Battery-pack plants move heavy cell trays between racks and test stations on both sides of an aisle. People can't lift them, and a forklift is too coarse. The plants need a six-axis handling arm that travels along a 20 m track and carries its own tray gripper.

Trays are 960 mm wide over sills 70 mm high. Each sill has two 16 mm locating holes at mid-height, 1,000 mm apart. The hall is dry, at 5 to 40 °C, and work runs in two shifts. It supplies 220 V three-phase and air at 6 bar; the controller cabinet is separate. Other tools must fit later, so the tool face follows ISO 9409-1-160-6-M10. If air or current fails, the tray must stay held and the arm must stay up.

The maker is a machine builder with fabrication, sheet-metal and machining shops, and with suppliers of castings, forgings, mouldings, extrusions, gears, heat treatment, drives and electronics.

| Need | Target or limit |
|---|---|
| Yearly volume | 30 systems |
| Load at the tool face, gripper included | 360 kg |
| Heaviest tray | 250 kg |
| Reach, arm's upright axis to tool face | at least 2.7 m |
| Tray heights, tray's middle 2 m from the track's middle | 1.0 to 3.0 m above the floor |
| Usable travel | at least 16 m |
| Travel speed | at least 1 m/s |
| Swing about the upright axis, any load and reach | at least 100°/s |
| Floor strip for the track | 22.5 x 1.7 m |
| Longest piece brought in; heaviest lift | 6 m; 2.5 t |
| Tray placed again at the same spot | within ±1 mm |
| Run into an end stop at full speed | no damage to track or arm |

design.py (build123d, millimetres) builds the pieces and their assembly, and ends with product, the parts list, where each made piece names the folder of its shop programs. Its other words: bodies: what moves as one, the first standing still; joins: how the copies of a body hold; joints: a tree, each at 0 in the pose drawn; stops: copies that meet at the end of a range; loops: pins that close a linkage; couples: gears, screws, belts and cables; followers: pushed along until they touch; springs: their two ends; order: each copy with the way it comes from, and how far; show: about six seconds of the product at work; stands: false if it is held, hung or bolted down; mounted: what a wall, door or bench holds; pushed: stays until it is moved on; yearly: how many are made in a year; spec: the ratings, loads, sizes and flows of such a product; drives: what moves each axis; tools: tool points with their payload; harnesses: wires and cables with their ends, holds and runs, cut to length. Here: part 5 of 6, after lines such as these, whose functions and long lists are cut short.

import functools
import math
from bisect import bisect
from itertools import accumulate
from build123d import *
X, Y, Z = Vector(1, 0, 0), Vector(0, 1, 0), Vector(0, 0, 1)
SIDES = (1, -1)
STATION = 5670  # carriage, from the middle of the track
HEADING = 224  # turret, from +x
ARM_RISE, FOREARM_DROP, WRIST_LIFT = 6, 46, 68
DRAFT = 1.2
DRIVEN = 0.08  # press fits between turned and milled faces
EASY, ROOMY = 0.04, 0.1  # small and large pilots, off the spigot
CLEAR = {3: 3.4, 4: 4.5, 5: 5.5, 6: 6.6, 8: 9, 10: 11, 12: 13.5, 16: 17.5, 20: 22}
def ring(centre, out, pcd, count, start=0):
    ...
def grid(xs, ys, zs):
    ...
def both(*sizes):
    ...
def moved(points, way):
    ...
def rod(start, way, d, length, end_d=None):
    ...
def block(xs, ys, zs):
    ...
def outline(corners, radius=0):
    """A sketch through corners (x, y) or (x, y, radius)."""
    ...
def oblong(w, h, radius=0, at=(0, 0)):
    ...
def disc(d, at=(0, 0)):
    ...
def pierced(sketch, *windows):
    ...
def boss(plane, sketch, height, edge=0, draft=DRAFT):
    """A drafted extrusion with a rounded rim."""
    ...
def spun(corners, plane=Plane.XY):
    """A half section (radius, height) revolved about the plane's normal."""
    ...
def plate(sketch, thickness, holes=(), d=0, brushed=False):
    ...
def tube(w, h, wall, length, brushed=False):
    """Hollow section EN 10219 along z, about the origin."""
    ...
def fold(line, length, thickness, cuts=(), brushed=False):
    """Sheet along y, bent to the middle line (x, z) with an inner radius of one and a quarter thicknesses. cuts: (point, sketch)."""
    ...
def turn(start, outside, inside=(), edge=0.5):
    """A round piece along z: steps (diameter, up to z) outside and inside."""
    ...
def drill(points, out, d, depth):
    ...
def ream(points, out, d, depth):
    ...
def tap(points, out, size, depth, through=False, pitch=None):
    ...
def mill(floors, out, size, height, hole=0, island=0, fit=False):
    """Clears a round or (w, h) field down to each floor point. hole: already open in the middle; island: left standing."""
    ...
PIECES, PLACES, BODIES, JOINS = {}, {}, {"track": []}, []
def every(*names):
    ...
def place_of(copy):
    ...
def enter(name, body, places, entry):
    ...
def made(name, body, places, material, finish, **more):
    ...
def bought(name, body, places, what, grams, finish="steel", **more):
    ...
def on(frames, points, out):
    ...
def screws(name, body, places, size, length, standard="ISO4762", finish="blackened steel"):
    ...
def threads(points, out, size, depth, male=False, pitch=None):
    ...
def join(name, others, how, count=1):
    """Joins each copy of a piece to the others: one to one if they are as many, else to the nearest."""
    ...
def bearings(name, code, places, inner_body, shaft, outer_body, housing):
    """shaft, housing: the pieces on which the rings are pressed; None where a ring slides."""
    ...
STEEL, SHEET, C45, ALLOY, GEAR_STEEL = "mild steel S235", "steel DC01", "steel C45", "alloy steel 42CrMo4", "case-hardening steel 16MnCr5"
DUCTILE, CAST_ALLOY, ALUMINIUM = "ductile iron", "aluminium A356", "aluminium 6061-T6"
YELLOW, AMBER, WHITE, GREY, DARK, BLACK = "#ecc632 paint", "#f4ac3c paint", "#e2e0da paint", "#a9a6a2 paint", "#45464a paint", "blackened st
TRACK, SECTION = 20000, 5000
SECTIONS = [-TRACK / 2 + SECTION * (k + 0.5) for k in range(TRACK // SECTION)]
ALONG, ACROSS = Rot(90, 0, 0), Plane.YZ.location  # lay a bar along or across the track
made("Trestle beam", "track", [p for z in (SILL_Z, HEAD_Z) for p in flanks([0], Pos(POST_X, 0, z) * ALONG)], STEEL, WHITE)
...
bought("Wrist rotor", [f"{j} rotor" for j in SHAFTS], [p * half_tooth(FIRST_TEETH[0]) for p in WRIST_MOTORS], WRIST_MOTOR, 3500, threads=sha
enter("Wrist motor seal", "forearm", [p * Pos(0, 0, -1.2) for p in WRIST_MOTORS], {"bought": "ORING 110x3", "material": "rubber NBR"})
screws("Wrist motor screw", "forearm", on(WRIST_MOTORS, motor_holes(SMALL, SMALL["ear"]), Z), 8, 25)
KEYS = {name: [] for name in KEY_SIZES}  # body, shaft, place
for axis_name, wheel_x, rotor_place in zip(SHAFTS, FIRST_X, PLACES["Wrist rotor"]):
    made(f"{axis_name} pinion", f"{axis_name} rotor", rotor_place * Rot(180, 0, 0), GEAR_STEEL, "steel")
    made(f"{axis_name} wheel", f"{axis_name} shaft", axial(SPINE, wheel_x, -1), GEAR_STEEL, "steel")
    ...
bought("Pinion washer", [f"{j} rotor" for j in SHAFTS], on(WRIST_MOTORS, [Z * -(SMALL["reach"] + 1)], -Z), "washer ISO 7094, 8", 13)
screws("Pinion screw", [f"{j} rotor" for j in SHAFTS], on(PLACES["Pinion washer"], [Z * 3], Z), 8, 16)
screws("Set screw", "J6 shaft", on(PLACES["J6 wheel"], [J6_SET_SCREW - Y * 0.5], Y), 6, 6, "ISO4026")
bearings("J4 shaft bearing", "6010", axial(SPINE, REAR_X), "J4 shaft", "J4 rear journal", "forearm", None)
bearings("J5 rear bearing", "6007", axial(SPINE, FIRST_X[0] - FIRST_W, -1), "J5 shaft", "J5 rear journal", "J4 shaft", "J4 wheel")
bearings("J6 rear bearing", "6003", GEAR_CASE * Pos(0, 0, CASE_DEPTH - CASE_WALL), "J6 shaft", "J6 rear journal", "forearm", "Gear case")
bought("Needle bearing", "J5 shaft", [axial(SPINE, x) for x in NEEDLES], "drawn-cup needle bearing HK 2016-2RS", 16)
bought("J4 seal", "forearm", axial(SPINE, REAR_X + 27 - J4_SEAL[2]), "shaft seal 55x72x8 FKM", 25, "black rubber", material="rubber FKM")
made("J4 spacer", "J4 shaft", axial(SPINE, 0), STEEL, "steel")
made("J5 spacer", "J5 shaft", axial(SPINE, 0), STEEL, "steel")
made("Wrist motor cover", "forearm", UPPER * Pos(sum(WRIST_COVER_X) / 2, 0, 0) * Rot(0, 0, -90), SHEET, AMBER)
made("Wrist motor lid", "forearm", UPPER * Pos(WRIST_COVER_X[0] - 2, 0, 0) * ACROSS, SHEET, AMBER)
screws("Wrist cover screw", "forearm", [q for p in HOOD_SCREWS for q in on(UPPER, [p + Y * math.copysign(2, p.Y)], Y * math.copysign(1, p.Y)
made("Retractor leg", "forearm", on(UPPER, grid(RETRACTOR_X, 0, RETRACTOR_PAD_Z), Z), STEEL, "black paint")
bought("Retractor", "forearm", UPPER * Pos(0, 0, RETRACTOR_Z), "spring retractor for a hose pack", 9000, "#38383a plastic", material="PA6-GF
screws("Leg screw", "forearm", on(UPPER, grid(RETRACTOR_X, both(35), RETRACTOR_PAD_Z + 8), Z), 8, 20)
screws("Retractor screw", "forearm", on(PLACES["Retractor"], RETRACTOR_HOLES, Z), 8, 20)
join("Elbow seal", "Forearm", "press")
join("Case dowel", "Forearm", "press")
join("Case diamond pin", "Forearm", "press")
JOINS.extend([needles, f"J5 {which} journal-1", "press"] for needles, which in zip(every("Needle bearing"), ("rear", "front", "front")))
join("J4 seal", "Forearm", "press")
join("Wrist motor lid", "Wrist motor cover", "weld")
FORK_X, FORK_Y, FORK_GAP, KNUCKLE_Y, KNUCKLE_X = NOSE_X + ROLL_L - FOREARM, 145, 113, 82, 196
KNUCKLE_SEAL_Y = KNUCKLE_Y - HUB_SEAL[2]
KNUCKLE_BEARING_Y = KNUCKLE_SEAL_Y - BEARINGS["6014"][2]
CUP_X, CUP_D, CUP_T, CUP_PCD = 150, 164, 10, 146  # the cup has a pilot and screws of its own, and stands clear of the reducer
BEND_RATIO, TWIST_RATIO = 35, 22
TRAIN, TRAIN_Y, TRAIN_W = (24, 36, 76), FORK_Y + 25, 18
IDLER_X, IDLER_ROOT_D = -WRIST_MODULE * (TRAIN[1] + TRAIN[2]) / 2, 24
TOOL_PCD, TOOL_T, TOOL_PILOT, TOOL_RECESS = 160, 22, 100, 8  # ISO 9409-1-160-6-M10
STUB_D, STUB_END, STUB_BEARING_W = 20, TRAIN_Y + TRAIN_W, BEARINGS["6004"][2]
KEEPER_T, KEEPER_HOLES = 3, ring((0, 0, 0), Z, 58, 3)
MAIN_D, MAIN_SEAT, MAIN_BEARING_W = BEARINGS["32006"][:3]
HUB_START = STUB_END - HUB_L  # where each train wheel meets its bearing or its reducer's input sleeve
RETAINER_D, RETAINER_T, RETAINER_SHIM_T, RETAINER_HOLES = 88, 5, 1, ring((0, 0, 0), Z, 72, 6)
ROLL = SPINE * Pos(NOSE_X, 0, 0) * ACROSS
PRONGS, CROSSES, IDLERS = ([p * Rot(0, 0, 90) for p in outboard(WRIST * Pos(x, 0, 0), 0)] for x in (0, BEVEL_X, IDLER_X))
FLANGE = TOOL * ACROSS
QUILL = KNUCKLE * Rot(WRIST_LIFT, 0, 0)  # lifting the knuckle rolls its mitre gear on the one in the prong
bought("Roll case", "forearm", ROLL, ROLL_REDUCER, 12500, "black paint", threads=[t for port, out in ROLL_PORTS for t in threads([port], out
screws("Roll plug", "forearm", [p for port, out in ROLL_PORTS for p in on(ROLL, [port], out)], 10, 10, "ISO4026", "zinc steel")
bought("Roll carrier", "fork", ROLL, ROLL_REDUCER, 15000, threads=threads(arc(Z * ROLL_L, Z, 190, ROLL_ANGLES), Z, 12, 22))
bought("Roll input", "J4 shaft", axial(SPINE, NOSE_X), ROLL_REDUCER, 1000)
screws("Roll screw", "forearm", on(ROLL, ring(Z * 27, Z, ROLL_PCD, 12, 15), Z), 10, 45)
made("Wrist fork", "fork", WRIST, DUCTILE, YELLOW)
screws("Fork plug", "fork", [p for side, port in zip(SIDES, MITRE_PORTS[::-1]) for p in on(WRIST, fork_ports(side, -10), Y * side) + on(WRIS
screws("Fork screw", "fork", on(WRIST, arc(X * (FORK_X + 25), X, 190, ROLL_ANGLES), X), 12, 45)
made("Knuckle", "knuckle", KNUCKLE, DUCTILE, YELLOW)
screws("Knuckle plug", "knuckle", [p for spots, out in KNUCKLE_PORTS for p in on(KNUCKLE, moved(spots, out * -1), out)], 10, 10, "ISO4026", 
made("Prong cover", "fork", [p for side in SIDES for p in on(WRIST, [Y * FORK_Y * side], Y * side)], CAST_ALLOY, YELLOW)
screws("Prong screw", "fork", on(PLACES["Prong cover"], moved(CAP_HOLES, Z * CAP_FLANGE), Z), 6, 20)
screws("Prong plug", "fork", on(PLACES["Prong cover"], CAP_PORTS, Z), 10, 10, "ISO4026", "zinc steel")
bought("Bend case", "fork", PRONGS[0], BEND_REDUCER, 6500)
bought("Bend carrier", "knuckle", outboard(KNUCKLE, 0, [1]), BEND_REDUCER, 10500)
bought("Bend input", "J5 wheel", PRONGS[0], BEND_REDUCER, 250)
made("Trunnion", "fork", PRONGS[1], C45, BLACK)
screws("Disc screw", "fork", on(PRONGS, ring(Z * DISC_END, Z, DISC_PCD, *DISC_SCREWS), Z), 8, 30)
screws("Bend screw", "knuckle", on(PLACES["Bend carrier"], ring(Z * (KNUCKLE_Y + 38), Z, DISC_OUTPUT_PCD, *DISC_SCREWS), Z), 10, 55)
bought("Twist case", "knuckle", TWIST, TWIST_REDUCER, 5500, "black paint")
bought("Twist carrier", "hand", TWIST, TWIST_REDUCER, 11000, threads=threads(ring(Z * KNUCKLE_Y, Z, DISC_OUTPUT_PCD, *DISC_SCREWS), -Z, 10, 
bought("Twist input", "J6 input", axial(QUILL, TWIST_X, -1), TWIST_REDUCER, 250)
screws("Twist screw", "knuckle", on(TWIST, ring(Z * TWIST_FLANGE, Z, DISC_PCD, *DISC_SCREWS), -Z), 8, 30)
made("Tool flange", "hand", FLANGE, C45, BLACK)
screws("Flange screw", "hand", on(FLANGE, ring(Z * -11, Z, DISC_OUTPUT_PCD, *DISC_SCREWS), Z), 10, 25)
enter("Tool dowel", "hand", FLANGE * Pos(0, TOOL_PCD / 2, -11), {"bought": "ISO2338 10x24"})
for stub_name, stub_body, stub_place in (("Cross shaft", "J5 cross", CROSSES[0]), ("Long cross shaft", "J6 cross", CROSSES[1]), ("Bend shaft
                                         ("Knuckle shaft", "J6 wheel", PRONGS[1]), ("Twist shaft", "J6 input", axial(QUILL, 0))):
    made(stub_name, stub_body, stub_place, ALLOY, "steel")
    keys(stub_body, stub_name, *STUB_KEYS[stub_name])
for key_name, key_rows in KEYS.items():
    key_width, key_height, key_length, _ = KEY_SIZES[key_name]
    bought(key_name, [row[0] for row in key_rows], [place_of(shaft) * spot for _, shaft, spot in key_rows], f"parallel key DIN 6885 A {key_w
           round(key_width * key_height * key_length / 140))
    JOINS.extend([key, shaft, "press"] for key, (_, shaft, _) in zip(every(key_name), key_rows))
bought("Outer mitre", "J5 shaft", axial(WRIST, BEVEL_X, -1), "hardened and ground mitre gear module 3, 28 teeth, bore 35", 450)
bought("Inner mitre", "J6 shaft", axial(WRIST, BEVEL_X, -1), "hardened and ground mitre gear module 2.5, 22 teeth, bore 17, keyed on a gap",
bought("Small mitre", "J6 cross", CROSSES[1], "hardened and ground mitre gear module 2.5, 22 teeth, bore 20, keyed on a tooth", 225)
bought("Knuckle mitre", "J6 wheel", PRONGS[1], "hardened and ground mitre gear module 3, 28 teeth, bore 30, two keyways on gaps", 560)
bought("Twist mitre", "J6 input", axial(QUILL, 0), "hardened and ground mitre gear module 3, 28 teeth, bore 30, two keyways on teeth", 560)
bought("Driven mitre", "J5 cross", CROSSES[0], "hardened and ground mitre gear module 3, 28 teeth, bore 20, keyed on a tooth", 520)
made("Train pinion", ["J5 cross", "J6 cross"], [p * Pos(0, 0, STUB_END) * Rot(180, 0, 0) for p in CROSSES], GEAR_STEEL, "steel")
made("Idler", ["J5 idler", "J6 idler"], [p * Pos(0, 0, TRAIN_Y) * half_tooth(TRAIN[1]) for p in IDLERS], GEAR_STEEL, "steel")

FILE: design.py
made("Train wheel", ["J5 wheel", "J6 wheel"], [p * Pos(0, 0, STUB_END) * Rot(180, 0, 0) for p in PRONGS], GEAR_STEEL, "steel")
made("Idler stud", "fork", IDLERS, ALLOY, "steel")
made("Wide spacer", "J5 shaft", PLACES["Outer mitre"], STEEL, "steel")
made("Cross spacer", "J5 cross", CROSSES[0], STEEL, "steel")
made("Long spacer", "J6 cross", CROSSES[1], STEEL, "steel")
made("Pinion spacer", ["J5 cross", "J6 cross"], CROSSES, STEEL, "steel")
made("Mitre spacer", ["J6 wheel", "J6 input"], [PRONGS[1], axial(QUILL, 0)], STEEL, "steel")
WASHER_BODIES = ["J5 cross", "J6 cross", "fork", "fork", "J5 wheel", "J6 wheel"]
made("Gear washer", WASHER_BODIES[:4], on(CROSSES, [Z * STUB_END], Z) + on(IDLERS, [Z * (STUB_END - 3)], Z), STEEL, "steel")
made("Wheel washer", WASHER_BODIES[4:], on(PRONGS, [Z * STUB_END], Z), STEEL, "steel")
screws("Gear screw", WASHER_BODIES, on(PLACES["Gear washer"] + PLACES["Wheel washer"], [Z * 2], Z), 6, 12, "ISO7380")
made("Keeper", "fork", [p * Pos(BEVEL_X, 0, 0) for p in PLACES["Prong cover"]], STEEL, "steel")
screws("Keeper screw", "fork", on(PLACES["Keeper"], moved(KEEPER_HOLES, Z * KEEPER_T), Z), 6, 12, "ISO7380")
made("Retainer shim", "fork", PRONGS[1] * Pos(0, 0, HUB_START - RETAINER_SHIM_T), "stainless steel 304", "steel")
made("Retainer", "fork", PRONGS[1] * Pos(0, 0, HUB_START), STEEL, "steel")
screws("Retainer screw", "fork", on(PLACES["Retainer"], moved(RETAINER_HOLES, Z * RETAINER_T), Z), 6, 16)
made("Bearing cup", "knuckle", axial(KNUCKLE, 0), ALUMINIUM, "aluminium")
screws("Cup screw", "knuckle", on(KNUCKLE, ring(X * (CUP_X + CUP_T), X, CUP_PCD, 8), X), 6, 20)
bearings("Twist bearing", "3206", axial(KNUCKLE, KNUCKLE_SEAT), "J6 input", "Twist shaft", "knuckle", "Bearing cup")

bearings("J5 front bearing", "6007", ROLL * Pos(0, 0, 29), "J5 shaft", "J5 front journal", "fork", "Roll carrier")
bearings("J5 cross bearing", "6004", on(CROSSES[0], grid(0, 0, (CROSS_SEAT, FORK_Y - STUB_BEARING_W)), Z), "J5 cross", "Cross shaft", "fork", "Wrist fork")
bearings("J6 cross bearing", "6004", on(CROSSES[1], grid(0, 0, (CROSS_SEAT, FORK_Y - STUB_BEARING_W)), Z), "J6 cross", "Long cross shaft", "fork", "Wrist fork")
bearings("Trunnion bearing", "32006", on(PRONGS[1], grid(0, 0, (KNUCKLE_SEAT, HUB_START - MAIN_BEARING_W)), Z), "J6 wheel", "Knuckle shaft", "fork", "Trunnion")
bearings("Idler bearing", "6004", on(IDLERS, [Z * (TRAIN_Y + 3)], Z), "fork", "Idler stud", ["J5 idler", "J6 idler"], "Idler")
bearings("Knuckle bearing", "6014", PRONGS[1] * Pos(0, 0, KNUCKLE_BEARING_Y), "fork", "Trunnion", "knuckle", "Knuckle")
bought("Knuckle seal", "knuckle", PRONGS[1] * Pos(0, 0, KNUCKLE_SEAL_Y), "shaft seal 80x110x7 NBR", 50, "black rubber", material="rubber NBR")
join("Knuckle seal", "Knuckle", "press")
for hub_name, shaft_names in (("Roll input", "J4 front journal"), ("Outer mitre", "J5 front journal"), ("Inner mitre", "J6 front journal"),
                              ("Small mitre", "Long cross shaft"), ("Knuckle mitre", "Knuckle shaft"), ("Twist mitre", "Twist shaft"),
                              ("Driven mitre", "Cross shaft"), ("Train pinion", "Cross shaft, Long cross shaft"), ("Train wheel", "Bend shaft, Knuckle shaft"),
                              ("Bend input", "Bend shaft"), ("Twist input", "Twist shaft"), ("Idler stud", "Wrist fork"), ("Tool dowel", "Tool flange")):
    join(hub_name, shaft_names, "press")

# ======== Tray gripper: a welded aluminium frame below the flange, with four air-driven fingers on rails
# It takes a tray 960 wide and 70 thick whose middle lies 80 beyond the flange. Each finger forks the tray's sill and pins it; open, it stands 28 clear.
FRAME_TUBE, FRAME_WALL, FRAME_X, FRAME_Y, FRAME_TOP = 80, 6, (-500, 1130), 400, -270
FRAME_MIDDLE, FRAME_Z = sum(FRAME_X) / 2, FRAME_TOP - FRAME_TUBE / 2
RUNGS, JAWS, TRAY_GUIDES, FRAME_BUMPERS, FRAME_DUCT = (270, 580, FRAME_X[1] - 40), (-420, 580), (-120, 130, 935), (-315, 1085), (-270, 500)
BACK_T, BACK_HALF, TRUSS_T, TRUSS_Y = 20, 125, 15, 175
VALVE_L, VALVE_W, RIVET_NUT_D, VALVE_HOLES = 320, 200, 11, grid(0, both(115), 8)
# ---- A jaw: x runs outward from the middle of the frame's tube, y = 0 is the middle of the finger
SILL_X, SILL_TOP, SILL_BOTTOM = 80, -50, -120
JAW_STROKE, JAW_SPARE, TOE_L, LIP_L, FINGER_T = 75, 2, 45, 32, 20
MOUTH_X, BRACKET_Y, BRACKET_T = SILL_X - JAW_SPARE, -46, 15
JAW_RAIL_X, JAW_RAIL_HOLES = (45, 265), grid((65, 125, 185, 245), BRACKET_Y + 13, 0)  # size 25 ball guide; its flange block is 70 wide and 36 high, with M8 on 57 x 45
JAW_BLOCK_X, JAW_AXIS_Z, HORN_X, CYLINDER_X = 105, 85, 130, (-75, 85)
FINGER_HOLES, JAW_HOLES = grid([JAW_BLOCK_X + x for x in both(22.5)], -FINGER_T / 2, both(28.5)), grid((-92, 102), BRACKET_Y + 5, [JAW_AXIS_Z + z for z in both(22.5)])
TRAY_PIN = Vector(MOUTH_X, 0, (SILL_TOP + SILL_BOTTOM) / 2)


def make_back_plate():
    with BuildPart() as back:
        plate(pierced(oblong(390, 2 * BACK_HALF, 10), disc(80)), BACK_T, brushed=True)
        mill([Z * TOOL_RECESS], -Z, TOOL_PILOT, TOOL_RECESS, hole=76, fit=True)
        drill(ring((0, 0, 0), Z, TOOL_PCD, 6), -Z, CLEAR[10], BACK_T)
        ream([Y * (TOOL_PCD / 2)], -Z, 10, BACK_T)
    return back.part


def make_centring_ring():
    with BuildPart() as spigot:
        turn(1 - TOOL_RECESS, [(TOOL_PILOT - EASY, 1), (TOOL_PILOT + DRIVEN, TOOL_RECESS)], [(80, TOOL_RECESS)])
    return spigot.part


def make_truss():
    windows = [outline([(85, -100), (190, -175), (190, 15), (85, 75)], 15), outline([(245, -215), (490, -215), (245, -25)], 15)]
    with BuildPart() as truss:
        plate(pierced(outline([(BACK_T, -BACK_HALF), (RUNGS[0] - 35, FRAME_TOP), (RUNGS[1] + 30, FRAME_TOP), (RUNGS[1] + 30, -230), (130, BACK_HALF), (BACK_T, BACK_HALF)]), *windows), TRUSS_T, brushed=True)
        tap(studs("Truss"), -Z, 8, TRUSS_T, through=True)
    return truss.part


def make_frame_tube():
    with BuildPart() as bar:
        tube(FRAME_TUBE, FRAME_TUBE, FRAME_WALL, FRAME_X[1] - FRAME_X[0], brushed=True)
        drill(studs("Frame tube")[:1], Y, RIVET_NUT_D, FRAME_WALL)
        for side in SIDES:
            drill(grid(side * FRAME_TUBE / 2, 0, [x - FRAME_MIDDLE for x in FRAME_BUMPERS]), X * side, RIVET_NUT_D, FRAME_WALL)
    return bar.part


def make_rung():
    with BuildPart() as rung:
        tube(FRAME_TUBE, FRAME_TUBE, FRAME_WALL, 2 * FRAME_Y - FRAME_TUBE)
        drill([(0, FRAME_TUBE / 2, p.Y) for p in VALVE_HOLES], Y, RIVET_NUT_D, FRAME_WALL)
        drill(studs("Rung"), Y, RIVET_NUT_D, FRAME_WALL)
    return rung.part


def make_rivet_nut():
    with BuildPart() as nut:  # without its flush head and the bulge that setting raises
        turn(-17, [(RIVET_NUT_D, 0)], [(8, -7), (9, 0)], 0)
    return nut.part


def make_tray_guide():
    near, face = FRAME_TUBE / 2, SILL_X + 3
    with BuildPart() as guide:
        plate(outline([(near, -12), (face + 45, -12, 10), (face + 45, -170, 4), (face + 25, -170, 4), (face, SILL_BOTTOM, 20), (face, -40, 3), (near, -40)]), FINGER_T)
    return guide.part


def make_frame_duct():
    start, stop = FRAME_DUCT
    with BuildPart() as duct:
        extrude(Plane.YZ.offset(start) * pierced(oblong(40, 25, at=(0, 12.5)), oblong(36, 21, at=(0, 12.5))), stop - start, dir=X)
        add([block((x, x + 20), both(13), (20, 26)) for x in range(start + 15, stop - 20, 40)], mode=Mode.SUBTRACT)
    return duct.part


def make_jaw_bracket():
    half, top = FRAME_TUBE / 2, JAW_AXIS_Z + 38
    with BuildPart() as bracket:
        plate(outline([(-110, half, 6), (half, half), (half, -30), (JAW_RAIL_X[1] + 5, -30, 6), (JAW_RAIL_X[1] + 5, 25, 6), (120, top, 10), (-110, top, 6)]), BRACKET_T, brushed=True)
        tap([(p.X, p.Z) for p in JAW_RAIL_HOLES], -Z, 6, BRACKET_T, through=True)
        tap([(p.X, p.Z) for p in JAW_HOLES], -Z, 8, BRACKET_T, through=True)
    return bracket.part


def jaw_rail_section(x, play=0):
    side = [(11.5, 0), (11.5, 7), (8.5, 10), (8.5, 14), (11.5, 17), (11.5, 22 + play)]
    return Plane((x, BRACKET_Y, 0), -Z, X) * outline([(s * (w + play), h) for s in SIDES for w, h in side[::s]])


def make_jaw_rail():
    with BuildPart() as rail:
        extrude(jaw_rail_section(JAW_RAIL_X[0]), JAW_RAIL_X[1] - JAW_RAIL_X[0], dir=X)
        drill(JAW_RAIL_HOLES, Y, 7, 13)
        drill(JAW_RAIL_HOLES, -Y, 11, 9)
    return rail.part


def make_jaw_block():
    with BuildPart() as runner:
        add(block([JAW_BLOCK_X + x for x in both(52)], (BRACKET_Y + 5.5, -FINGER_T / 2), both(24)))
        add(block([JAW_BLOCK_X + x for x in both(39)], (-FINGER_T / 2 - 14, -FINGER_T / 2), both(35)))
        extrude(jaw_rail_section(JAW_BLOCK_X, 0.05), 60, both=True, mode=Mode.SUBTRACT)
        drill(FINGER_HOLES, Y, 8, 12)
    return runner.part


def make_jaw_cylinder():
    rear, front = CYLINDER_X
    axis = Plane((0, 0, JAW_AXIS_Z), Y, X)
    with BuildPart() as cylinder:  # with its feet and rod lock
        extrude(axis.offset(rear) * oblong(64, 64, 6), front - rear, dir=X)
        add([block(xs, (BRACKET_Y, y), (JAW_AXIS_Z - 31, JAW_AXIS_Z + 31)) for xs, y in (((rear - 28, rear), BRACKET_Y + 5), ((rear - 5, rear), -16), ((front, front + 28), BRACKET_Y + 5), ((front, front + 5), -16))])
        add(spun([(0, rear + 12), (25.05, rear + 12), (25.05, rear + 32 + JAW_STROKE), (10.05, rear + 32 + JAW_STROKE), (10.05, front), (0, front)], axis), mode=Mode.SUBTRACT)
        drill(JAW_HOLES, Y, CLEAR[8], 5)
    return cylinder.part


def make_jaw_slide():
    rear = CYLINDER_X[0]
    with BuildPart() as slide:  # piston, rod and floating joint
        turn(rear + 12, [(50, rear + 32), (20, HORN_X - 30), (28, HORN_X), (10, HORN_X + 18)], edge=0)
    return slide.part


def make_finger():
    toe, lip, back, top, play = MOUTH_X - TOE_L, MOUTH_X - LIP_L, HORN_X + 28, JAW_AXIS_Z + 18, 1
    mouth = [(lip, SILL_TOP + 6, 2), (lip + 14, SILL_TOP + play), (MOUTH_X, SILL_TOP + play, 3), (MOUTH_X, SILL_BOTTOM, 3), (toe + 14, SILL_BOTTOM), (toe, SILL_BOTTOM - 5, 2)]
    with BuildPart() as finger:  # toe and lip have lead-ins of 20 degrees
        plate(outline([*mouth, (toe, SILL_BOTTOM - 14, 3), (MOUTH_X + 32, SILL_BOTTOM - 30, 15), (MOUTH_X + 36, -60, 20), (back, -25, 15), (back, top, 6), (HORN_X, top, 2), (HORN_X, 40, 8),
                       (MOUTH_X - 12, 40, 6), (MOUTH_X - 12, -26, 4), (lip, -34, 3)]), FINGER_T)
        drill([(p.X, p.Z) for p in FINGER_HOLES], -Z, CLEAR[8], FINGER_T)
        tap([(back, JAW_AXIS_Z, FINGER_T / 2)], X, 10, back - HORN_X, through=True)
        ream([(MOUTH_X, TRAY_PIN.Z, FINGER_T / 2)], -X, 10, 22)
    return finger.part


def make_tray_pin():
    with BuildPart() as pin:  # enters a hole in the tray's sill
        add(spun([(0, -18), (4.5, -18), (5, -17), (5, 0), (8, 0), (8, 10), (4, 22), (0, 22)]))
    return pin.part


def make_valve_terminal():
    with BuildPart() as valves:
        extrude(oblong(60, 260, 6), 8, dir=Z)
        add(boss(Plane.XY, oblong(VALVE_L, VALVE_W, 10), 115, 4, 0.5))
        add([block((x - 9, x + 9), both(60), (110, 120)) for x in both(15, 45, 75, 105)], mode=Mode.SUBTRACT)
        drill(VALVE_HOLES, Z, CLEAR[8], 8)
    return valves.part


JAW_CYLINDER = f"air cylinder, bore 50, stroke {JAW_STROKE}, 6 bar, with spring-applied rod lock and its release port, floating joint and position sensor"
JAW_GUIDE = "ball guide size 25, rail 220 with long flange block"
# A rod lock is released only while its finger moves: without air or current its valve vents it, and the spring clamps the rod
VALVES = "CANopen valve terminal 24 V 8 W, 4 x 5/2 bistable for the pistons and 4 x 3/2 normally closed for the rod locks, with sensor inputs and bus terminator, in its box"
JAW_PLACES, GUIDE_PLACES, BUMPER_PLACES = ([TOOL * Pos(x, side * FRAME_Y, FRAME_Z) * Rot(0, 0, 90 * side) for x in xs for side in SIDES] for xs in (JAWS, TRAY_GUIDES, FRAME_BUMPERS))
JAW_BODIES = [f"finger {k + 1}" for k in range(len(JAW_PLACES))]
made("Back plate", "hand", FLANGE, ALUMINIUM, "aluminium")
made("Truss", "hand", [TOOL * Pos(0, y + TRUSS_T / 2, 0) * ALONG for y in both(TRUSS_Y)], ALUMINIUM, "aluminium")
made("Frame tube", "hand", [TOOL * Pos(FRAME_MIDDLE, y, FRAME_Z) * ACROSS for y in both(FRAME_Y)], ALUMINIUM, "aluminium")
made("Rung", "hand", [TOOL * Pos(x, 0, FRAME_Z) * ALONG for x in RUNGS], ALUMINIUM, "aluminium")
screws("Tool screw", "hand", on(FLANGE, ring(Z * BACK_T, Z, TOOL_PCD, 6), Z), 10, 40)
made("Centring ring", "hand", FLANGE, C45, BLACK)
made("Tray guide", "hand", [p * Pos(0, FINGER_T / 2, 0) * ALONG for p in GUIDE_PLACES], ALUMINIUM, "aluminium")
made("Jaw bracket", "hand", [p * Pos(0, BRACKET_Y, 0) * ALONG for p in JAW_PLACES], ALUMINIUM, "aluminium")
bought("Jaw rail", "hand", JAW_PLACES, JAW_GUIDE, 700)
bought("Jaw block", JAW_BODIES, JAW_PLACES, JAW_GUIDE, 800, threads=threads(FINGER_HOLES, Y, 8, 12))
screws("Jaw rail screw", "hand", on(JAW_PLACES, JAW_RAIL_HOLES, Y), 6, 30)
bought("Jaw cylinder", "hand", JAW_PLACES, JAW_CYLINDER, 1700, "aluminium", material="aluminium")
bought("Jaw slide", JAW_BODIES, on(JAW_PLACES, [Z * JAW_AXIS_Z], X), JAW_CYLINDER, 600, threads=threads([Z * HORN_X], -Z, 10, 18, male=True))
screws("Jaw screw", "hand", on(JAW_PLACES, JAW_HOLES, Y), 8, 20)
made("Finger", JAW_BODIES, [p * Pos(0, FINGER_T / 2, 0) * ALONG for p in JAW_PLACES], "structural steel S355", "zinc steel")
screws("Finger screw", JAW_BODIES, on(JAW_PLACES, moved(FINGER_HOLES, Y * FINGER_T), Y), 8, 30)
bought("Tray pin", JAW_BODIES, on(JAW_PLACES, [TRAY_PIN], -X), "hardened locating pin 16, tapered nose, shank 10", 40)
bought("Frame duct", "hand", [p for side in SIDES for p in on(TOOL, [(0, side * (FRAME_Y + FRAME_TUBE / 2), FRAME_Z + 9)], Y * side)], "self-adhesive slotted wiring duct 40 x 25", 220, "grey plastic", material="PVC")
bumpers("Frame bumper", "hand", on(BUMPER_PLACES, [X * FRAME_TUBE / 2], X))
bought("Valve terminal", "hand", TOOL * Pos(RUNGS[1], 0, FRAME_TOP), VALVES, 4500, YELLOW, material="aluminium")

screws("Valve screw", "hand", on(PLACES["Valve terminal"], VALVE_HOLES, Z), 8, 25)
RIVET_NUTS = [(f"Frame tube-{2 - k % 2}", p) for k, p in enumerate(PLACES["Frame bumper"])]
RIVET_NUTS += [("Rung-2", p) for p in on(PLACES["Valve terminal"], moved(VALVE_HOLES, Z * -8), Z)]
RIVET_NUTS += [(copy, *on(place_of(copy), [foot], out)) for copy, foot, out, _ in CLAMPS.values() if copy in every("Rung", "Frame tube")]
bought("Rivet nut", "hand", [p for _, p in RIVET_NUTS], "blind rivet nut M8, steel, flush head", 6, "zinc steel", threads=threads([Z * -7], Z, 8, 10))
JOINS.extend([nut, tube_copy, "crimp"] for nut, (tube_copy, _) in zip(every("Rivet nut"), RIVET_NUTS))
join("Truss", "Back plate", "weld")
JOINS.extend([copy, f"Frame tube-{2 - k % 2}", how] for name, how in (("Jaw bracket", "weld"), ("Tray guide", "weld"), ("Frame duct", "glue")) for k, copy in enumerate(every(name)))
join("Centring ring", "Back plate", "press")
join("Tray pin", "Finger", "press")
join("Rung", "Frame tube", "weld", 2)
JOINS.extend([truss, rung, "weld"] for truss in every("Truss") for rung in every("Rung")[:2])

# ======== Connector box behind the base, encoder board, cable clamps
PANEL_T = 4
PANEL = BASE * Plane((0, BOX_Y[1] - PANEL_T, 0), -X, Y).location
# Couplings of size 10B take three modules. J1 to J3 have one each, with two 70 A modules of two contacts and one for the brake; the wrist's has a 16 A module of six for each motor.
COUPLINGS = {**{axis: (6, 70, 16) for axis in ("J1", "J2", "J3")}, "wrist": (18, 16, 4), "signal": (14, 10, 2.5)}  # contacts, amps, mm2
SOCKET_AT, SOCKET_HOLES = grid([154 - 62 * k for k in range(len(COUPLINGS))], 58, 0), grid(0, both(46), 0)
PANEL_EARTH_AT = Vector(168, 165)  # a strap bonds box, lid and couplings to the earthed carriage; studs, screw heads and flanges sit on bare metal
HATCH, HATCH_RIM, HATCH_GASKET_T, HATCH_HOLES = (340, 160), 20, 3, grid(both(0, 150), both(90), 0)  # the plugs inside are reached from above
BOX_MIDDLE = (sum(BOX_Y) - PANEL_T) / 2
VALVE_SOCKET_AT, AIR_UNION_AT = Vector(-150, 44), Vector(-150, 94)
BATTERY_AT, BATTERY_HOLES = Vector(-100, 160), grid(both(78), 0, 0)
BOARD_W, BOARD_L, BOARD_T, BOARD_AT, STANDOFF_L = 130, 70, 1.6, Vector(70, 150), 12
BOARD_HOLES = grid(both(0, 60), both(30), 0)
ARM_AXES = ("J1", "J2", "J3", "J4", "J5", "J6")
CLAMP_SIZES = {"Trunk clamp": (38, 12, ("base", "turret")), "Cable clamp": (22, 8, ("arm root", "arm side", "elbow")), "Hose clamp": (16, 8, ("cheek", "belly", "pivot", "balancer")),
               "Block clamp": (16, 8, ("stay",)), "Pack clamp": (30, 12, ("hand",)), "Jaw clamp": (12, 16, ("jaw 1", "jaw 2", "rung 1", "rung 2")),
               "Oil clamp": (4, 12, ("oil 1", "oil 2", "oil main"))}  # bore, stud, places
GASKET_T, BOX_WINDOW = 20, (146, 190)  # the box's front wall closes on the base's rear boss; half width and height of its window
COUPLING = (-15, 25)  # inner and outer mouth of all that passes the panel


def make_connector_box():
    side = [(BOX_W / 2 + 30, 1), (BOX_W / 2, 1), (BOX_W / 2, BOX_H)]
    cuts = [(Z * BOX_H, oblong(*HATCH, 10)), *((p + Z * BOX_H, disc(6.4)) for p in HATCH_HOLES), *((p - Y * BOX_MIDDLE, disc(CLEAR[6])) for p in BOX_HOLES)]
    with BuildPart() as box:
        fold([(-x, z) for x, z in side] + side[::-1], BOX_Y[1] - BOX_Y[0] - PANEL_T, 2, cuts, brushed=True)
    return box.part


def make_clinch_nut():
    with BuildPart() as nut:
        turn(-0.9, [(6.4, 0), (8.7, 2)], [(5, 2)], 0)
    return nut.part


def hatch_rim():
    return oblong(*(size + 2 * HATCH_RIM for size in HATCH), 10)


def make_box_lid():
    with BuildPart() as lid:
        plate(hatch_rim(), 2, HATCH_HOLES, CLEAR[5], brushed=True)
    return lid.part


def make_lid_gasket():
    with BuildPart() as gasket:
        plate(pierced(hatch_rim(), oblong(*HATCH, 10)), HATCH_GASKET_T, HATCH_HOLES, 7)
    return gasket.part


def portal(half, height, inner_half, inner_height):
    side = [(inner_half, inner_height), (inner_half, 1), (half, 1), (half, height, 3)]
    return outline(side + [(-c[0], *c[1:]) for c in side[::-1]])


def make_box_front():
    with BuildPart() as front:
        plate(portal(BOX_W / 2 + 1, BOX_H + 1, *BOX_WINDOW), 2)
    return front.part


def make_box_gasket():
    half, height = BOX_WINDOW
    with BuildPart() as gasket:  # its face takes the slant of the casting's draft
        extrude(portal(half + 20, height + 20, half, height), GASKET_T, dir=Z)
        split(bisect_by=Plane((0, height + 20, GASKET_T - 0.2), X, Z.rotate(Axis.X, DRAFT)), keep=Keep.BOTTOM)
    return gasket.part


def make_connector_panel():
    top = Z * PANEL_T
    with BuildPart() as panel:
        plate(pierced(oblong(BOX_W + 2, BOX_H, 4, (0, BOX_H / 2 + 1)), *(oblong(47, 77, 3, (p.X, p.Y)) for p in SOCKET_AT), disc(20, BATTERY_AT)), PANEL_T, brushed=True)
        tap([c + p + top for c in SOCKET_AT for p in SOCKET_HOLES] + moved(BATTERY_HOLES, BATTERY_AT + top), Z, 4, PANEL_T, through=True)
        tap(moved(BOARD_HOLES, BOARD_AT + top), Z, 3, PANEL_T, through=True)
        drill([VALVE_SOCKET_AT + top, AIR_UNION_AT + top], Z, 16.5, PANEL_T)
        drill([PANEL_EARTH_AT + top], Z, CLEAR[8], PANEL_T)
    return panel.part


def make_bulkhead_socket():
    with BuildPart() as socket:
        extrude(Plane.XY.offset(COUPLING[0]) * oblong(45, 75, 4), COUPLING[1] - COUPLING[0], dir=Z)
        extrude(Plane.XY.offset(PANEL_T) * oblong(54, 104, 4), 4, dir=Z)
        drill(moved(SOCKET_HOLES, Z * (PANEL_T + 4)), Z, CLEAR[4], 4)
    return socket.part


def feed_through(d):
    with BuildPart() as union:
        turn(COUPLING[0], [(16, PANEL_T), (22, PANEL_T + 5), (d, COUPLING[1])], edge=0)
    return union.part


def make_valve_socket():
    return feed_through(12)


def make_air_union():
    return feed_through(18)


def make_battery_case():
    with BuildPart() as case:
        extrude(oblong(170, 80, 6), 3, dir=Z)
        add(boss(Plane.XY, oblong(140, 76, 8), 70, 4))
        drill(moved(BATTERY_HOLES, Z * 3), Z, CLEAR[4], 3)
    return case.part


def make_standoff():
    with BuildPart() as post:
        with BuildSketch():
            RegularPolygon(2.75, 6, major_radius=False)
        extrude(amount=STANDOFF_L)
        add(rod((0, 0, 0), -Z, 3, PANEL_T))
        drill([Z * STANDOFF_L], Z, 3, 7)
    return post.part


def make_encoder_board():
    with BuildPart() as board:
        extrude(oblong(BOARD_W, BOARD_L), BOARD_T, dir=Z)
        drill(BOARD_HOLES, -Z, 3.2, BOARD_T)
    return board.part


def make_clamp(name, height=CLAMP_H):
    bore, stud, _ = CLAMP_SIZES[name]
    with BuildPart() as ring_:
        add(spun([(0, -stud), (4, -stud), (4, 0), (8, 0), (8, 6), (5, 6), (5, height), (0, height)]))
        add([rod((-9, 0, height), X, bore + 9, 18), block(both(6), both(bore / 2 + 11), (height - 3, height + 3))])
        drill([(9, 0, height)], X, bore, 18)
    return ring_.part


def make_block_clamp():
    bore, stud, _ = CLAMP_SIZES["Block clamp"]
    with BuildPart() as halves:
        add([rod((0, 0, 0), -Z, 8, stud), boss(Plane.XY, oblong(50, 76, 5), CLAMP_H + 25, 3)])
        drill([(30, 0, CLAMP_H)], X, bore, 60)
    return halves.part


BOARD = PANEL * Pos(BOARD_AT) * Rot(0, 180, 0)
made("Connector box", "carriage", BASE * Pos(0, BOX_MIDDLE), SHEET, DARK)
made("Connector panel", "carriage", PANEL, STEEL, DARK)
join("Connector panel", "Connector box", "weld")
made("Box front", "carriage", BASE * Pos(0, BOX_Y[0], 0) * ALONG, SHEET, DARK)
bought("Box gasket", "carriage", BASE * Pos(0, BOX_Y[0] - 2, 0) * ALONG, f"self-adhesive EPDM foam strip 20 x {GASKET_T}", 40, "black rubber", material="foam")
join("Box front", "Connector box", "weld")
join("Box gasket", "Box front", "glue")
screws("Box screw", "carriage", on(BASE, moved(BOX_HOLES, Z * 2), Z), 6, 12)
BOX_TOP = BASE * Pos(0, BOX_MIDDLE, BOX_H + 1)
enter("Clinch nut", "carriage", on(BOX_TOP, moved(HATCH_HOLES, Z * -2), -Z), {"bought": "CLINCH M5"})
bought("Lid gasket", "carriage", BOX_TOP, f"self-adhesive EPDM foam strip {HATCH_RIM} x {HATCH_GASKET_T}", 10, "black rubber", material="foam")
made("Box lid", "carriage", BOX_TOP * Pos(0, 0, HATCH_GASKET_T - 1), SHEET, DARK)
screws("Box lid screw", "carriage", on(PLACES["Box lid"], moved(HATCH_HOLES, Z * 2), Z), 5, 10)
join("Clinch nut", "Connector box", "press")
join("Lid gasket", "Connector box", "glue")
EARTH_STUDS = [place_of("End plate-1") * Pos(BEAM_X, BEAM_Z, END_T), CARRIAGE * Pos(EARTH_AT), place_of("Adapter plate-1") * Pos(BOX_EARTH_AT), *on(PANEL, [PANEL_EARTH_AT], -Z)]
bought("Earth stud", ["track"] + ["carriage"] * 3, EARTH_STUDS, "earth stud M8 with lock nut", 25, "brass", material="brass", threads=threads([(0, 0, 0)], Z, 8, 10, male=True))
enter("Earth nut", "carriage", PANEL * Pos(PANEL_EARTH_AT + Z * PANEL_T), {"bought": "ISO4035 M8"})
bought("Bulkhead socket", "carriage", on(PANEL, SOCKET_AT, Z), "heavy-duty bulkhead coupling, size 10B, frame for three contact modules, 500 V", 350, "aluminium", material="aluminium")
bought("Valve socket", "carriage", PANEL * Pos(VALVE_SOCKET_AT), "M12 bulkhead coupling, 8 pins, screened", 40, threads=threads([Z * PANEL_T], Z, 16, 18, male=True, pitch=1.5))
bought("Air union", "carriage", PANEL * Pos(AIR_UNION_AT), "push-in bulkhead union for 10 mm hose", 50, threads=threads([Z * PANEL_T], Z, 16, 18, male=True, pitch=1.5))
enter("Lock nut", "carriage", on(PANEL, [VALVE_SOCKET_AT, AIR_UNION_AT], -Z), {"bought": "ISO4035 M16x1.5"})
bought("Battery case", "carriage", PANEL * Pos(BATTERY_AT + Z * PANEL_T), "encoder battery case 6 V, four alkaline D cells, with leads", 700, "black plastic", material="ABS")
screws("Socket screw", "carriage", on(PLACES["Bulkhead socket"], moved(SOCKET_HOLES, Z * (PANEL_T + 4)), Z) + on(PLACES["Battery case"], moved(BATTERY_HOLES, Z * 3), Z), 4, 8)
bought("Standoff", "carriage", on(BOARD, BOARD_HOLES, Z), f"hexagon spacer M3 x {STANDOFF_L}, male and female", 2, "brass",
       threads=threads([(0, 0, 0)], Z, 3, PANEL_T, male=True) + threads([Z * STANDOFF_L], Z, 3, 7))
made("Encoder board", "carriage", BOARD * Pos(0, 0, STANDOFF_L), "FR4", "green")
screws("Board screw", "carriage", on(BOARD, moved(BOARD_HOLES, Z * (STANDOFF_L + BOARD_T)), Z), 3, 6)
for clamp_name, (clamp_bore, stud_length, spots) in CLAMP_SIZES.items():
    rows = [CLAMPS[spot] for spot in spots]
    bought(clamp_name, [next(b for b, members in BODIES.items() if row[0] in members) for row in rows], [place_of(copy) * Plane(foot, along, out).location for copy, foot, out, along in rows],
           f"rubber-lined split cable clamp {clamp_bore} on an M8 stud", 80, YELLOW if clamp_name == "Block clamp" else "zinc steel", threads=threads([(0, 0, 0)], Z, 8, stud_length, male=True))

# ======== Joints. Ranges count from the pose as drawn.
def spot(frame, *point):
    return list((frame * Pos(Vector(*point))).position)


def way(frame, direction):
    return list((frame * Pos(direction)).position - frame.position)


def hinge(name, base, moves, frame, axis, span=None, **more):
    return {"name": name, "type": "hinge", "on": base, "moves": moves, "at": spot(frame), "axis": way(frame, axis), **({"range": list(span)} if span else {}), **more}


def slide(*sizes, **more):
    return {**hinge(*sizes, **more), "type": "slide"}


def couple(follows, drive, ratio, follower, driver, **more):
    return {"follows": follows, "drive": drive, "ratio": ratio, "between": [follower, driver], **more}


def drive(joint, motor, number, torque, speed, **more):
    return {"joint": joint, "by": [f"{motor} stator-{number}", f"{motor} rotor-{number}"], "rated": round(torque, -1), "peak": round(2.5 * torque, -1), "speed": speed, "brake": True, **more}


TRAVEL = [side * (TRACK / 2 - BUFFER_L) - end - STATION for side, end in zip((-1, 1), TABLE_ENDS)]
SWING = [270 + a - HEADING for a in (-185, 185)]
FOLDS = [ARM_RISE + FOREARM_DROP - a for a in FOLD_LIMITS]
JOINTS = [  # J2 and J3 have their whole ranges only together: the controller keeps the elbow within its own
    slide("track", "track", "carriage", CARRIAGE, Y, TRAVEL),
    hinge("J1", "carriage", "turret", TURRET * Pos(0, 0, 270), Z, SWING),
    hinge("J2", "turret", "lower arm", SHOULDER, -Y, [a - ARM_RISE for a in RISES], after={"J3": FOREARM_DROP - 15}),
    hinge("J3", "turret", "lever", SHOULDER, -Y, [FOREARM_DROP - a for a in DROPS], after={"J2": 35 - ARM_RISE}),
    hinge("elbow", "lower arm", "forearm", ELBOW, -Y, FOLDS),
    hinge("link rod", "lever", "link rod", LINK, Y, FOLDS),
    hinge("J4", "forearm", "fork", ROLL, Z, (-360, 360)),
    hinge("J5", "fork", "knuckle", WRIST, Y, (WRIST_LIFT - 125, WRIST_LIFT + 125)),
    hinge("J6", "knuckle", "hand", TOOL * Pos(-50, 0, 0), X, (-360, 360), after={"J5": WRIST_LIFT}),  # the gripper clears the forearm with the wrist straight
    slide("stop dog", "carriage", "stop dog", BASE * Pos(DOG_AT), X, both(DOG_TRAVEL)),
    hinge("track pinion", "carriage", "track pinion", DRIVE, Z),
    hinge("track rotor", "carriage", "track rotor", DRIVE * Pos(0, 0, GEARBOX_H), Z),
    hinge("J1 wheel", "turret", "J1 wheel", TURRET * Pos(0, 0, WHEEL_Z), Z),
    *(hinge(f"{j} rotor", "turret", f"{j} rotor", p, Z) for j, p in zip(ARM_AXES, LARGE_MOTORS)),
    *(hinge(f"{j} rotor", "forearm", f"{j} rotor", p, -Z) for j, p in zip(SHAFTS, WRIST_MOTORS)),
    *(hinge(f"{j} shaft", "forearm", f"{j} shaft", SPINE, X) for j in SHAFTS),
    *(hinge(f"{j} {stage}", "fork", f"{j} {stage}", WRIST * Pos(x, side * FORK_Y, 0), Y) for j, side in zip(("J5", "J6"), SIDES) for stage, x in (("cross", BEVEL_X), ("idler", IDLER_X), ("wheel", 0))),
    hinge("J6 input", "knuckle", "J6 input", KNUCKLE * Pos(KNUCKLE_X, 0, 0), X),
    *(hinge(cask, "lower arm", cask, p, Z) for cask, p in zip(CASK_BODIES, BALANCERS)),
    *(slide(piston, cask, piston, p * Pos(0, 0, CASK_END), Z, [balancer_length(a) - BALANCER_L for a in (90, RISES[0])]) for cask, piston, p in zip(CASK_BODIES, PISTON_BODIES, CASKS)),
    *(slide(jaw, "hand", jaw, p, X, (0, JAW_STROKE)) for jaw, p in zip(JAW_BODIES, JAW_PLACES)),
]
LOOPS = [{"between": ["link rod", "forearm"], "at": spot(PINS[1]), "axis": way(UPPER, Y)}]
LOOPS += [{"between": [piston, "turret"], "at": spot(p), "axis": way(p, Z)} for piston, p in zip(PISTON_BODIES, PIVOTS[2:])]
STOPS = [{"joint": "track", "at": at, "between": ["Carriage plate-1", buffer]} for at, buffer in zip(TRAVEL, ("Buffer-3", "Buffer-1"))]
STOPS += [{"joint": "stop dog", "at": at, "between": [dog, "Base-1"]} for at, dog in zip(both(DOG_TRAVEL), every("Stop dog"))]
STOPS += [{"joint": jaw, "at": at, "between": [f"Jaw slide-{k + 1}", f"Jaw cylinder-{k + 1}"]} for k, jaw in enumerate(JAW_BODIES) for at in (0, JAW_STROKE)]
FIRST_RATIO, SWIVEL_FIRST, TRAIN_RATIO = FIRST_TEETH[1] / FIRST_TEETH[0], SWIVEL_TEETH[1] / SWIVEL_TEETH[0], TRAIN[2] / TRAIN[0]
COUPLES = [  # the J5 train also turns with J4, and the J6 train with J4 and J5; each is listed with its own axis only
    couple("track pinion", "track", -math.degrees(1 / PINION_R), "Track pinion-1", f"Rack-{(STATION + int(DRIVE_AT.Y) - RACK_START) // RACK_L + 1}", unit=True),
    couple("track rotor", "track pinion", 12, "Track gearbox input-1", "Track gearbox output-1", unit=True),
    couple("J1 wheel", "J1", -SWIVEL_RATIO, "Swivel input-1", "Swivel carrier-1", unit=True),
    couple("J1 rotor", "J1 wheel", -SWIVEL_FIRST, "Swivel pinion-1", "Centre gear-1"),
    couple("J2 rotor", "J2", -SHOULDER_RATIO, "Input gear-1", "Shoulder carrier-1", unit=True),
    couple("J3 rotor", "J3", SHOULDER_RATIO, "Input gear-2", "Shoulder carrier-2", unit=True),
    couple("J4 shaft", "J4", -ROLL_RATIO, "Roll input-1", "Roll carrier-1", unit=True),
    couple("J5 wheel", "J5", -BEND_RATIO, "Bend input-1", "Bend carrier-1", unit=True),
    couple("J6 input", "J6", -TWIST_RATIO, "Twist input-1", "Twist carrier-1", unit=True),
    couple("J6 wheel", "J6 input", 1, "Knuckle mitre-1", "Twist mitre-1"),
    *(couple(f"J{k + 4} idler", f"J{k + 4} wheel", -TRAIN[2] / TRAIN[1], f"Idler-{k}", f"Train wheel-{k}") for k in (1, 2)),
    *(couple(f"J{k + 4} cross", f"J{k + 4} idler", -TRAIN[1] / TRAIN[0], f"Train pinion-{k}", f"Idler-{k}") for k in (1, 2)),
    couple("J5 shaft", "J5 cross", 1, "Outer mitre-1", "Driven mitre-1"),
    couple("J6 shaft", "J6 cross", -1, "Inner mitre-1", "Small mitre-1"),
    *(couple(f"{j} rotor", f"{j} shaft", -FIRST_RATIO, f"{j} pinion-1", f"{j} wheel-1") for j in SHAFTS),
]
DRIVES = [  # motor torque x ratio x efficiency, up to the reducer's rating
    drive("track", "Track", 1, 12 * 12 * 0.9 / (PINION_R / 1000), 1200),  # its peak holds the 8 kN of a loaded swing at 100 degrees a second; for its stop's sake, J1 is held to 85 at full reach
    drive("J1", "Large", 1, 40 * SWIVEL_FIRST * SWIVEL_RATIO * 0.8, 110),
    drive("J2", "Large", 2, min(40 * SHOULDER_RATIO * 0.8, SHOULDER_TORQUE), 105),
    drive("J3", "Large", 3, min(40 * SHOULDER_RATIO * 0.8, SHOULDER_TORQUE), 100),
    drive("J4", "Wrist", 1, min(12 * FIRST_RATIO * ROLL_RATIO * 0.8, WRIST_TORQUE), 110),
    drive("J5", "Wrist", 2, min(12 * FIRST_RATIO * TRAIN_RATIO * BEND_RATIO * 0.75, WRIST_TORQUE), 110, **{"with": "J4"}),
    drive("J6", "Wrist", 3, 12 * FIRST_RATIO * TRAIN_RATIO * TWIST_RATIO * 0.75, 180, **{"with": "J5"}),
    *({"joint": jaw, "by": [f"Jaw cylinder-{k + 1}", f"Jaw slide-{k + 1}"], "rated": 990, "peak": 1180, "speed": 200} for k, jaw in enumerate(JAW_BODIES)),
]


# ======== Order of assembly
def put(what, direction=Z, travel=100, frame=Pos(), only=None):
    """A step. what: copies, groups or whole pieces; only: (k, n) takes the k-th of n equal shares of each piece's copies."""
    names = []
    for name in what.split(", ") if isinstance(what, str) else what:
        found = every(name) if name in PLACES else [name]
        names += found[only[0] * len(found) // only[1]:(only[0] + 1) * len(found) // only[1]] if only and name in PLACES else found
    if isinstance(direction, list):
        return {"put": names, "path": [way(frame, move) for move in direction]}
    return {"put": names, "from": way(frame, direction), "travel": travel}


def each(what, direction=Z, travel=100, only=None):
    """Steps for copies that come in along their own axes: those that point the same way go together."""
    batches = {}
    for copy in put(what, only=only)["put"]:
        batches.setdefault(tuple(round(v, 4) + 0 for v in way(place_of(copy), direction[0] if isinstance(direction, list) else direction)), []).append(copy)
    return [put(batch, direction, travel, place_of(batch[0])) for batch in batches.values()]


def group(name, *steps):
    return {"group": name, "steps": [s for step in steps for s in (step if isinstance(step, list) else [step])]}


def rings(name):
    return f"{name} inner ring, {name} outer ring"


def keyed(shaft):
    return each([copy for name, rows in KEYS.items() for copy, (_, seat, _) in zip(every(name), rows) if seat == f"{shaft}-1"], X, 10)


def by_turns(name, run):
    """Lengths that butt against each other: every other one first."""
    return [put([copy for k, copy in enumerate(every(name)) if k // run % 2 == odd]) for odd in (0, 1)]


def track_steps():
    bays = len(SECTIONS)
    for k in range(bays):
        bay, low, high = (k, bays), (k, 2 * bays), (k + bays, 2 * bays)
        nuts = {side: [copy for copy in every("Nut plate") if 0 < side * (place_of(copy).position.Y - SECTIONS[k]) < SECTION / 2] for side in SIDES}
        yield group(f"trestle {k + 1}", put("Trestle beam", only=low), put("Anchor plate", -Z, only=bay), put("Tie", travel=250, only=low), put("Leg", only=bay),
                    put("Trestle beam", only=high), put("Tie", travel=250, only=high), each("Patch plate", only=bay), put("Pad", only=bay),
                    [put(plates, Y * side, 150) for side, plates in nuts.items() if plates])
        yield put(f"@trestle {k + 1}", travel=1100)
    yield from [put("Anchor"), *each("Fish plate"), *each("Fish plate screw"), put("Foot shim")]
    for k in range(bays):
        bay = (k, bays)
        ends = [put("End plate", Y * (1 if k else -1), only=(bool(k), 2))] if k in (0, bays - 1) else []
        ends += [put("Tongue bracket", Y)] if k == bays - 1 else []
        yield group(f"bed {k + 1}", put("Right beam, Left beam", only=bay), put("Bearer", travel=250, only=bay), put("Foot", -Z, only=bay), each("Gusset", X, only=bay),
                    [put(name, only=bay) for name in SEATS], each([lug for lug, _, at in BED_LUGS if at == k], X), ends)
        yield put(f"@bed {k + 1}", travel=450)
    yield from [*each("Joint screw", travel=45), put("Foot screw"), put("Deck, End deck"), put("Deck screw"), put("Trough wall, End trough wall, Cable duct, Switch cam"), put("Guide wall"), put("Trough screw, Duct screw", travel=20), put("Resting chain")]
    seats = {runner: min(every("Rail"), key=lambda rail: (place_of(rail).position - place_of(runner).position).length) for runner in every("Guide block")}
    loaded = sorted(set(seats.values()))
    for k, rail in enumerate(loaded):
        yield group(f"guide {k + 1}", put(rail), put([runner for runner in seats if seats[runner] == rail], Y, RAIL_L))
        yield put(f"@guide {k + 1}")
    yield from (put([copy for copy in step["put"] if copy not in loaded]) for step in by_turns("Rail", 2))
    covered = [screw for screw in every("Rail screw") if any((place_of(screw).position - place_of(runner).position).length < 110 for runner in seats)]
    yield from [put("End rail"), put([screw for screw in every("Rail screw") if screw not in covered]), {**put(covered), "aside": dict.fromkeys(seats, list(Y * 2 * RAIL_PITCH))}]
    yield from [*by_turns("Rack", 1), put("Rack screw"), *each("Buffer", travel=30)]
    yield group("carriage", put("Carriage plate"), by_turns("Riser bar", 1), put("Adapter plate"), put("Jack block"), each("Jack screw", travel=50), each("Jack nut", travel=30),
                put("Oil clamp", travel=20))
    yield from [put("Oil seal", travel=20), put("@carriage"), put("Block screw", travel=60), put("Oil meter, Oil brush"), put("Oil fitting", travel=20), put("Meter screw")]
    yield group("track drive", put("Track gearbox, Track gearbox output, Track gearbox input"), [put(what, -Z) for what in ("Track pinion", "Track pinion washer", "Track pinion screw")],
                put("Track stator, Track rotor"), put("Track motor screw"))
    yield group("hood stand", put("Hood stand"), put("Hood gusset-1", -Y), put("Hood gusset-2", Y))
    yield from [put("@track drive", travel=150), put("Gearbox screw", travel=60), put("@hood stand"), put("Chain bridge, Oil tank"), put("Carriage screw", travel=30)]
    yield from [put("Oil pump"), put("Pump screw")]
    yield from [put("Travelling chain", travel=120), put("Chain screw", travel=20), put("Base dowel, Trunk clamp-1, Overtravel switch"), *each(every("Earth stud")[:3], travel=30)]


def shoulder_steps():
    yield group("J1 reducer", put("Swivel carrier, Swivel case, Swivel input"), put("Centre gear"), put("Centre gear screw"), each("Grease nipple-1, Zero plate"))
    yield group("stop", put("Crush tube"), put("Stop dog-1", -X), put("Stop dog-2", X))
    yield group("base", put("Base"), put("Pipe seal, Eyebolt"), each("Base plug", travel=20), put("@stop"), each("Stop rod", travel=600))
    yield group("swivel", put("Turret"), each("Swivel plug", travel=250), each("Peg sleeve", -Z, 60), each("Lever bumper, Rating plate", travel=30),
                put("Cable pipe", -Z, 120), put("Pipe screw", -Z, 200),
                put("@J1 reducer", -Z, 200), each("Swivel case screw"), put("@base", -Z), each("Swivel carrier screw"))
    yield from [put("@swivel"), *(put([copy], [Z * 75, p * 2]) for copy, p in zip(every("Base screw"), BASE_HOLES)), put("Trunk clamp-2"), put("Large motor seal-1")]
    yield group("J1 pinion", put("Swivel pinion"), put(rings("Pinion bearing"), travel=200))
    yield group("J1 motor", put("Large stator-1, Large rotor-1"), [put(what, -Z, 200) for what in ("@J1 pinion", "Swivel washer", "Swivel pinion screw")])
    yield from [put("@J1 motor", travel=260)]
    yield group("lower arm", put("Lower arm"), each("Cable clamp-1, Cable clamp-2, Elbow bumper", travel=20), put("Lever", [Y * 50, X * -500], frame=CRANK), each(rings("Lever bearing")))
    yield put("@lower arm", travel=900)
    for k, frame in enumerate(PLACES["Shoulder case"]):
        yield from (put(what, Z, 160, frame, (k, 2)) for what in ("Output dowel", "Shoulder case, Shoulder carrier, Input gear", "Output screw", "Motor plate", "Ring screw, Shoulder plug, Balancer pin", "Balancer pin screw"))
        yield from (put(what, Z, 100, frame, (k + 1, 3)) for what in ("Large motor seal", "Large stator, Large rotor"))
    yield from each("Large motor screw", travel=50)


def spindle(shaft, bearing, *spacers):
    """A short shaft with a bearing on each side of its collar, its spacers and its keys."""
    return group(shaft.lower(), put(shaft), each(rings(bearing), -Z, only=(0, 2)), each(rings(bearing), only=(1, 2)), *map(each, spacers, (-Z, Z)), keyed(shaft))


def journals(axis):
    return put(f"{axis} shaft"), each(f"{axis} rear journal", -Z), each(f"{axis} front journal")


def forearm_steps():
    front, back, left, right = (functools.partial(put, direction=d, frame=UPPER) for d in (X, -X, Y, -Y))
    yield group("J4 shaft", *journals("J4"), keyed("J4 front journal"))
    yield group("J5 shaft", *journals("J5"), back("Needle bearing-1", travel=120), front("Needle bearing-2", travel=120), front("Needle bearing-3"), front(rings("J5 front bearing")),
                front("Wide spacer"), keyed("J5 front journal"), front("Outer mitre"))
    yield group("J6 shaft", *journals("J6"), keyed("J6 front journal"), front("Inner mitre"))
    yield group("gear case", put("Gear case"), front(rings("J6 rear bearing"), travel=150))
    for k, axis in enumerate(SHAFTS):
        yield group(f"{axis} motor", put("Wrist stator, Wrist rotor", only=(k, 3)), front("Wrist motor seal", only=(k, 3)), front(f"{axis} pinion"),
                    front("Pinion washer", travel=150, only=(k, 3)), front("Pinion screw", travel=150, only=(k, 3)))
    yield spindle("Cross shaft", "J5 cross bearing", "Cross spacer", "Pinion spacer-1")
    yield spindle("Long cross shaft", "J6 cross bearing", "Long spacer", "Pinion spacer-2")
    yield spindle("Knuckle shaft", "Trunnion bearing", "Mitre spacer-1")
    yield group("fork", put("Wrist fork"), put("Driven mitre-1", [Y * -40, X * -130], frame=WRIST), put("Small mitre", [Y * 18, X * -130], frame=WRIST),
                left("@cross shaft"), right("@long cross shaft", travel=110), each("Idler stud, Fork plug"))
    yield group("trunnion", put("Trunnion"), right("@knuckle shaft", travel=110), left("Knuckle seal"), left(rings("Knuckle bearing")), left("Knuckle mitre"))
    yield group("bend shaft", put("Bend shaft"), keyed("Bend shaft"), each("Train wheel-1", -Z))
    yield group("twist shaft", put("Bearing cup"), each(rings("Twist bearing"), -Z), each("Twist shaft", travel=200), each("Mitre spacer-2", -Z), keyed("Twist shaft"), each("Twist mitre", -Z))
    yield group("knuckle", put("Knuckle"), each("Knuckle plug"), put("@twist shaft", X, 180, KNUCKLE), each("Cup screw"), put("Twist case, Twist carrier, Twist input", X, frame=KNUCKLE),
                each("Twist screw", travel=40), put("Tool flange", X, frame=KNUCKLE), each("Flange screw, Tool dowel"))
    yield group(
        "forearm", put("Forearm"), each(rings("Elbow bearing")), each("Elbow seal"), back("J4 seal"), back(rings("J4 shaft bearing")), back("Case dowel, Case diamond pin, Forearm plug"), front("@J4 shaft", travel=1200),
        back("J4 spacer"), keyed("J4 rear journal"), back("J4 wheel"), front("Roll case, Roll carrier, Roll input"), front("Roll screw"), each("Roll plug", travel=20), front("@J5 shaft", travel=1300), back(rings("J5 rear bearing")),
        back("J5 spacer"), keyed("J5 rear journal"), back("J5 wheel"), front("@J6 shaft", travel=1400), keyed("J6 rear journal"), back("J6 wheel"), each("Set screw", travel=20),
        back("@gear case", travel=150), back("Case screw", travel=170), [back(f"@{axis} motor", travel=150) for axis in SHAFTS], back("Wrist motor screw", travel=40),
        front("@fork"), front("Fork screw"), put("@knuckle", X, 300, KNUCKLE), left("Bend case, Bend carrier, Bend input"), left("Bend screw"), each("Disc screw", only=(0, 2)),
        left("@bend shaft"),  # its anvil comes in through the right prong, which is still open
        right("@trunnion", travel=120), each("Disc screw", only=(1, 2)), each("Keeper, Retainer shim"), each("Retainer"), each("Keeper screw, Retainer screw"),
        each(rings("Idler bearing")), each("Train pinion", -Z), each("Train wheel-2", -Z), each("Idler"),
        each("Gear washer, Wheel washer"), each("Gear screw"), each("Case plug"), each("Prong cover"), each("Prong screw, Prong plug"),
        each("Cable clamp-3"), put("Retractor leg", frame=UPPER), each("Leg screw"), put("Retractor", frame=UPPER), each("Retractor screw", travel=130))
    yield from [put("@forearm", Z, 500, LOWER), *each("Elbow shaft", travel=650), *each("Elbow shim", travel=200), *each("Elbow bush", travel=270), *each("Elbow nut", travel=110), *each("Elbow screw")]
    yield group("link rod", put("Link rod"), [left(rings("Rod bearing"), only=(k, 2)) for k in (0, 1)])
    yield from [put("@link rod", Z, 450, UPPER), *each("Rod pin", travel=130), *each("Pin sleeve", -Z), *each("Pin screw, Sleeve screw")]
    yield from (group(f"weight {n}", put(f"Counterweight-{n}"), each(f"Weight rib-{n}", X)) for n in (1, 2))
    yield from [left("@weight 1"), right("@weight 2"), *each("Weight screw", travel=240)]
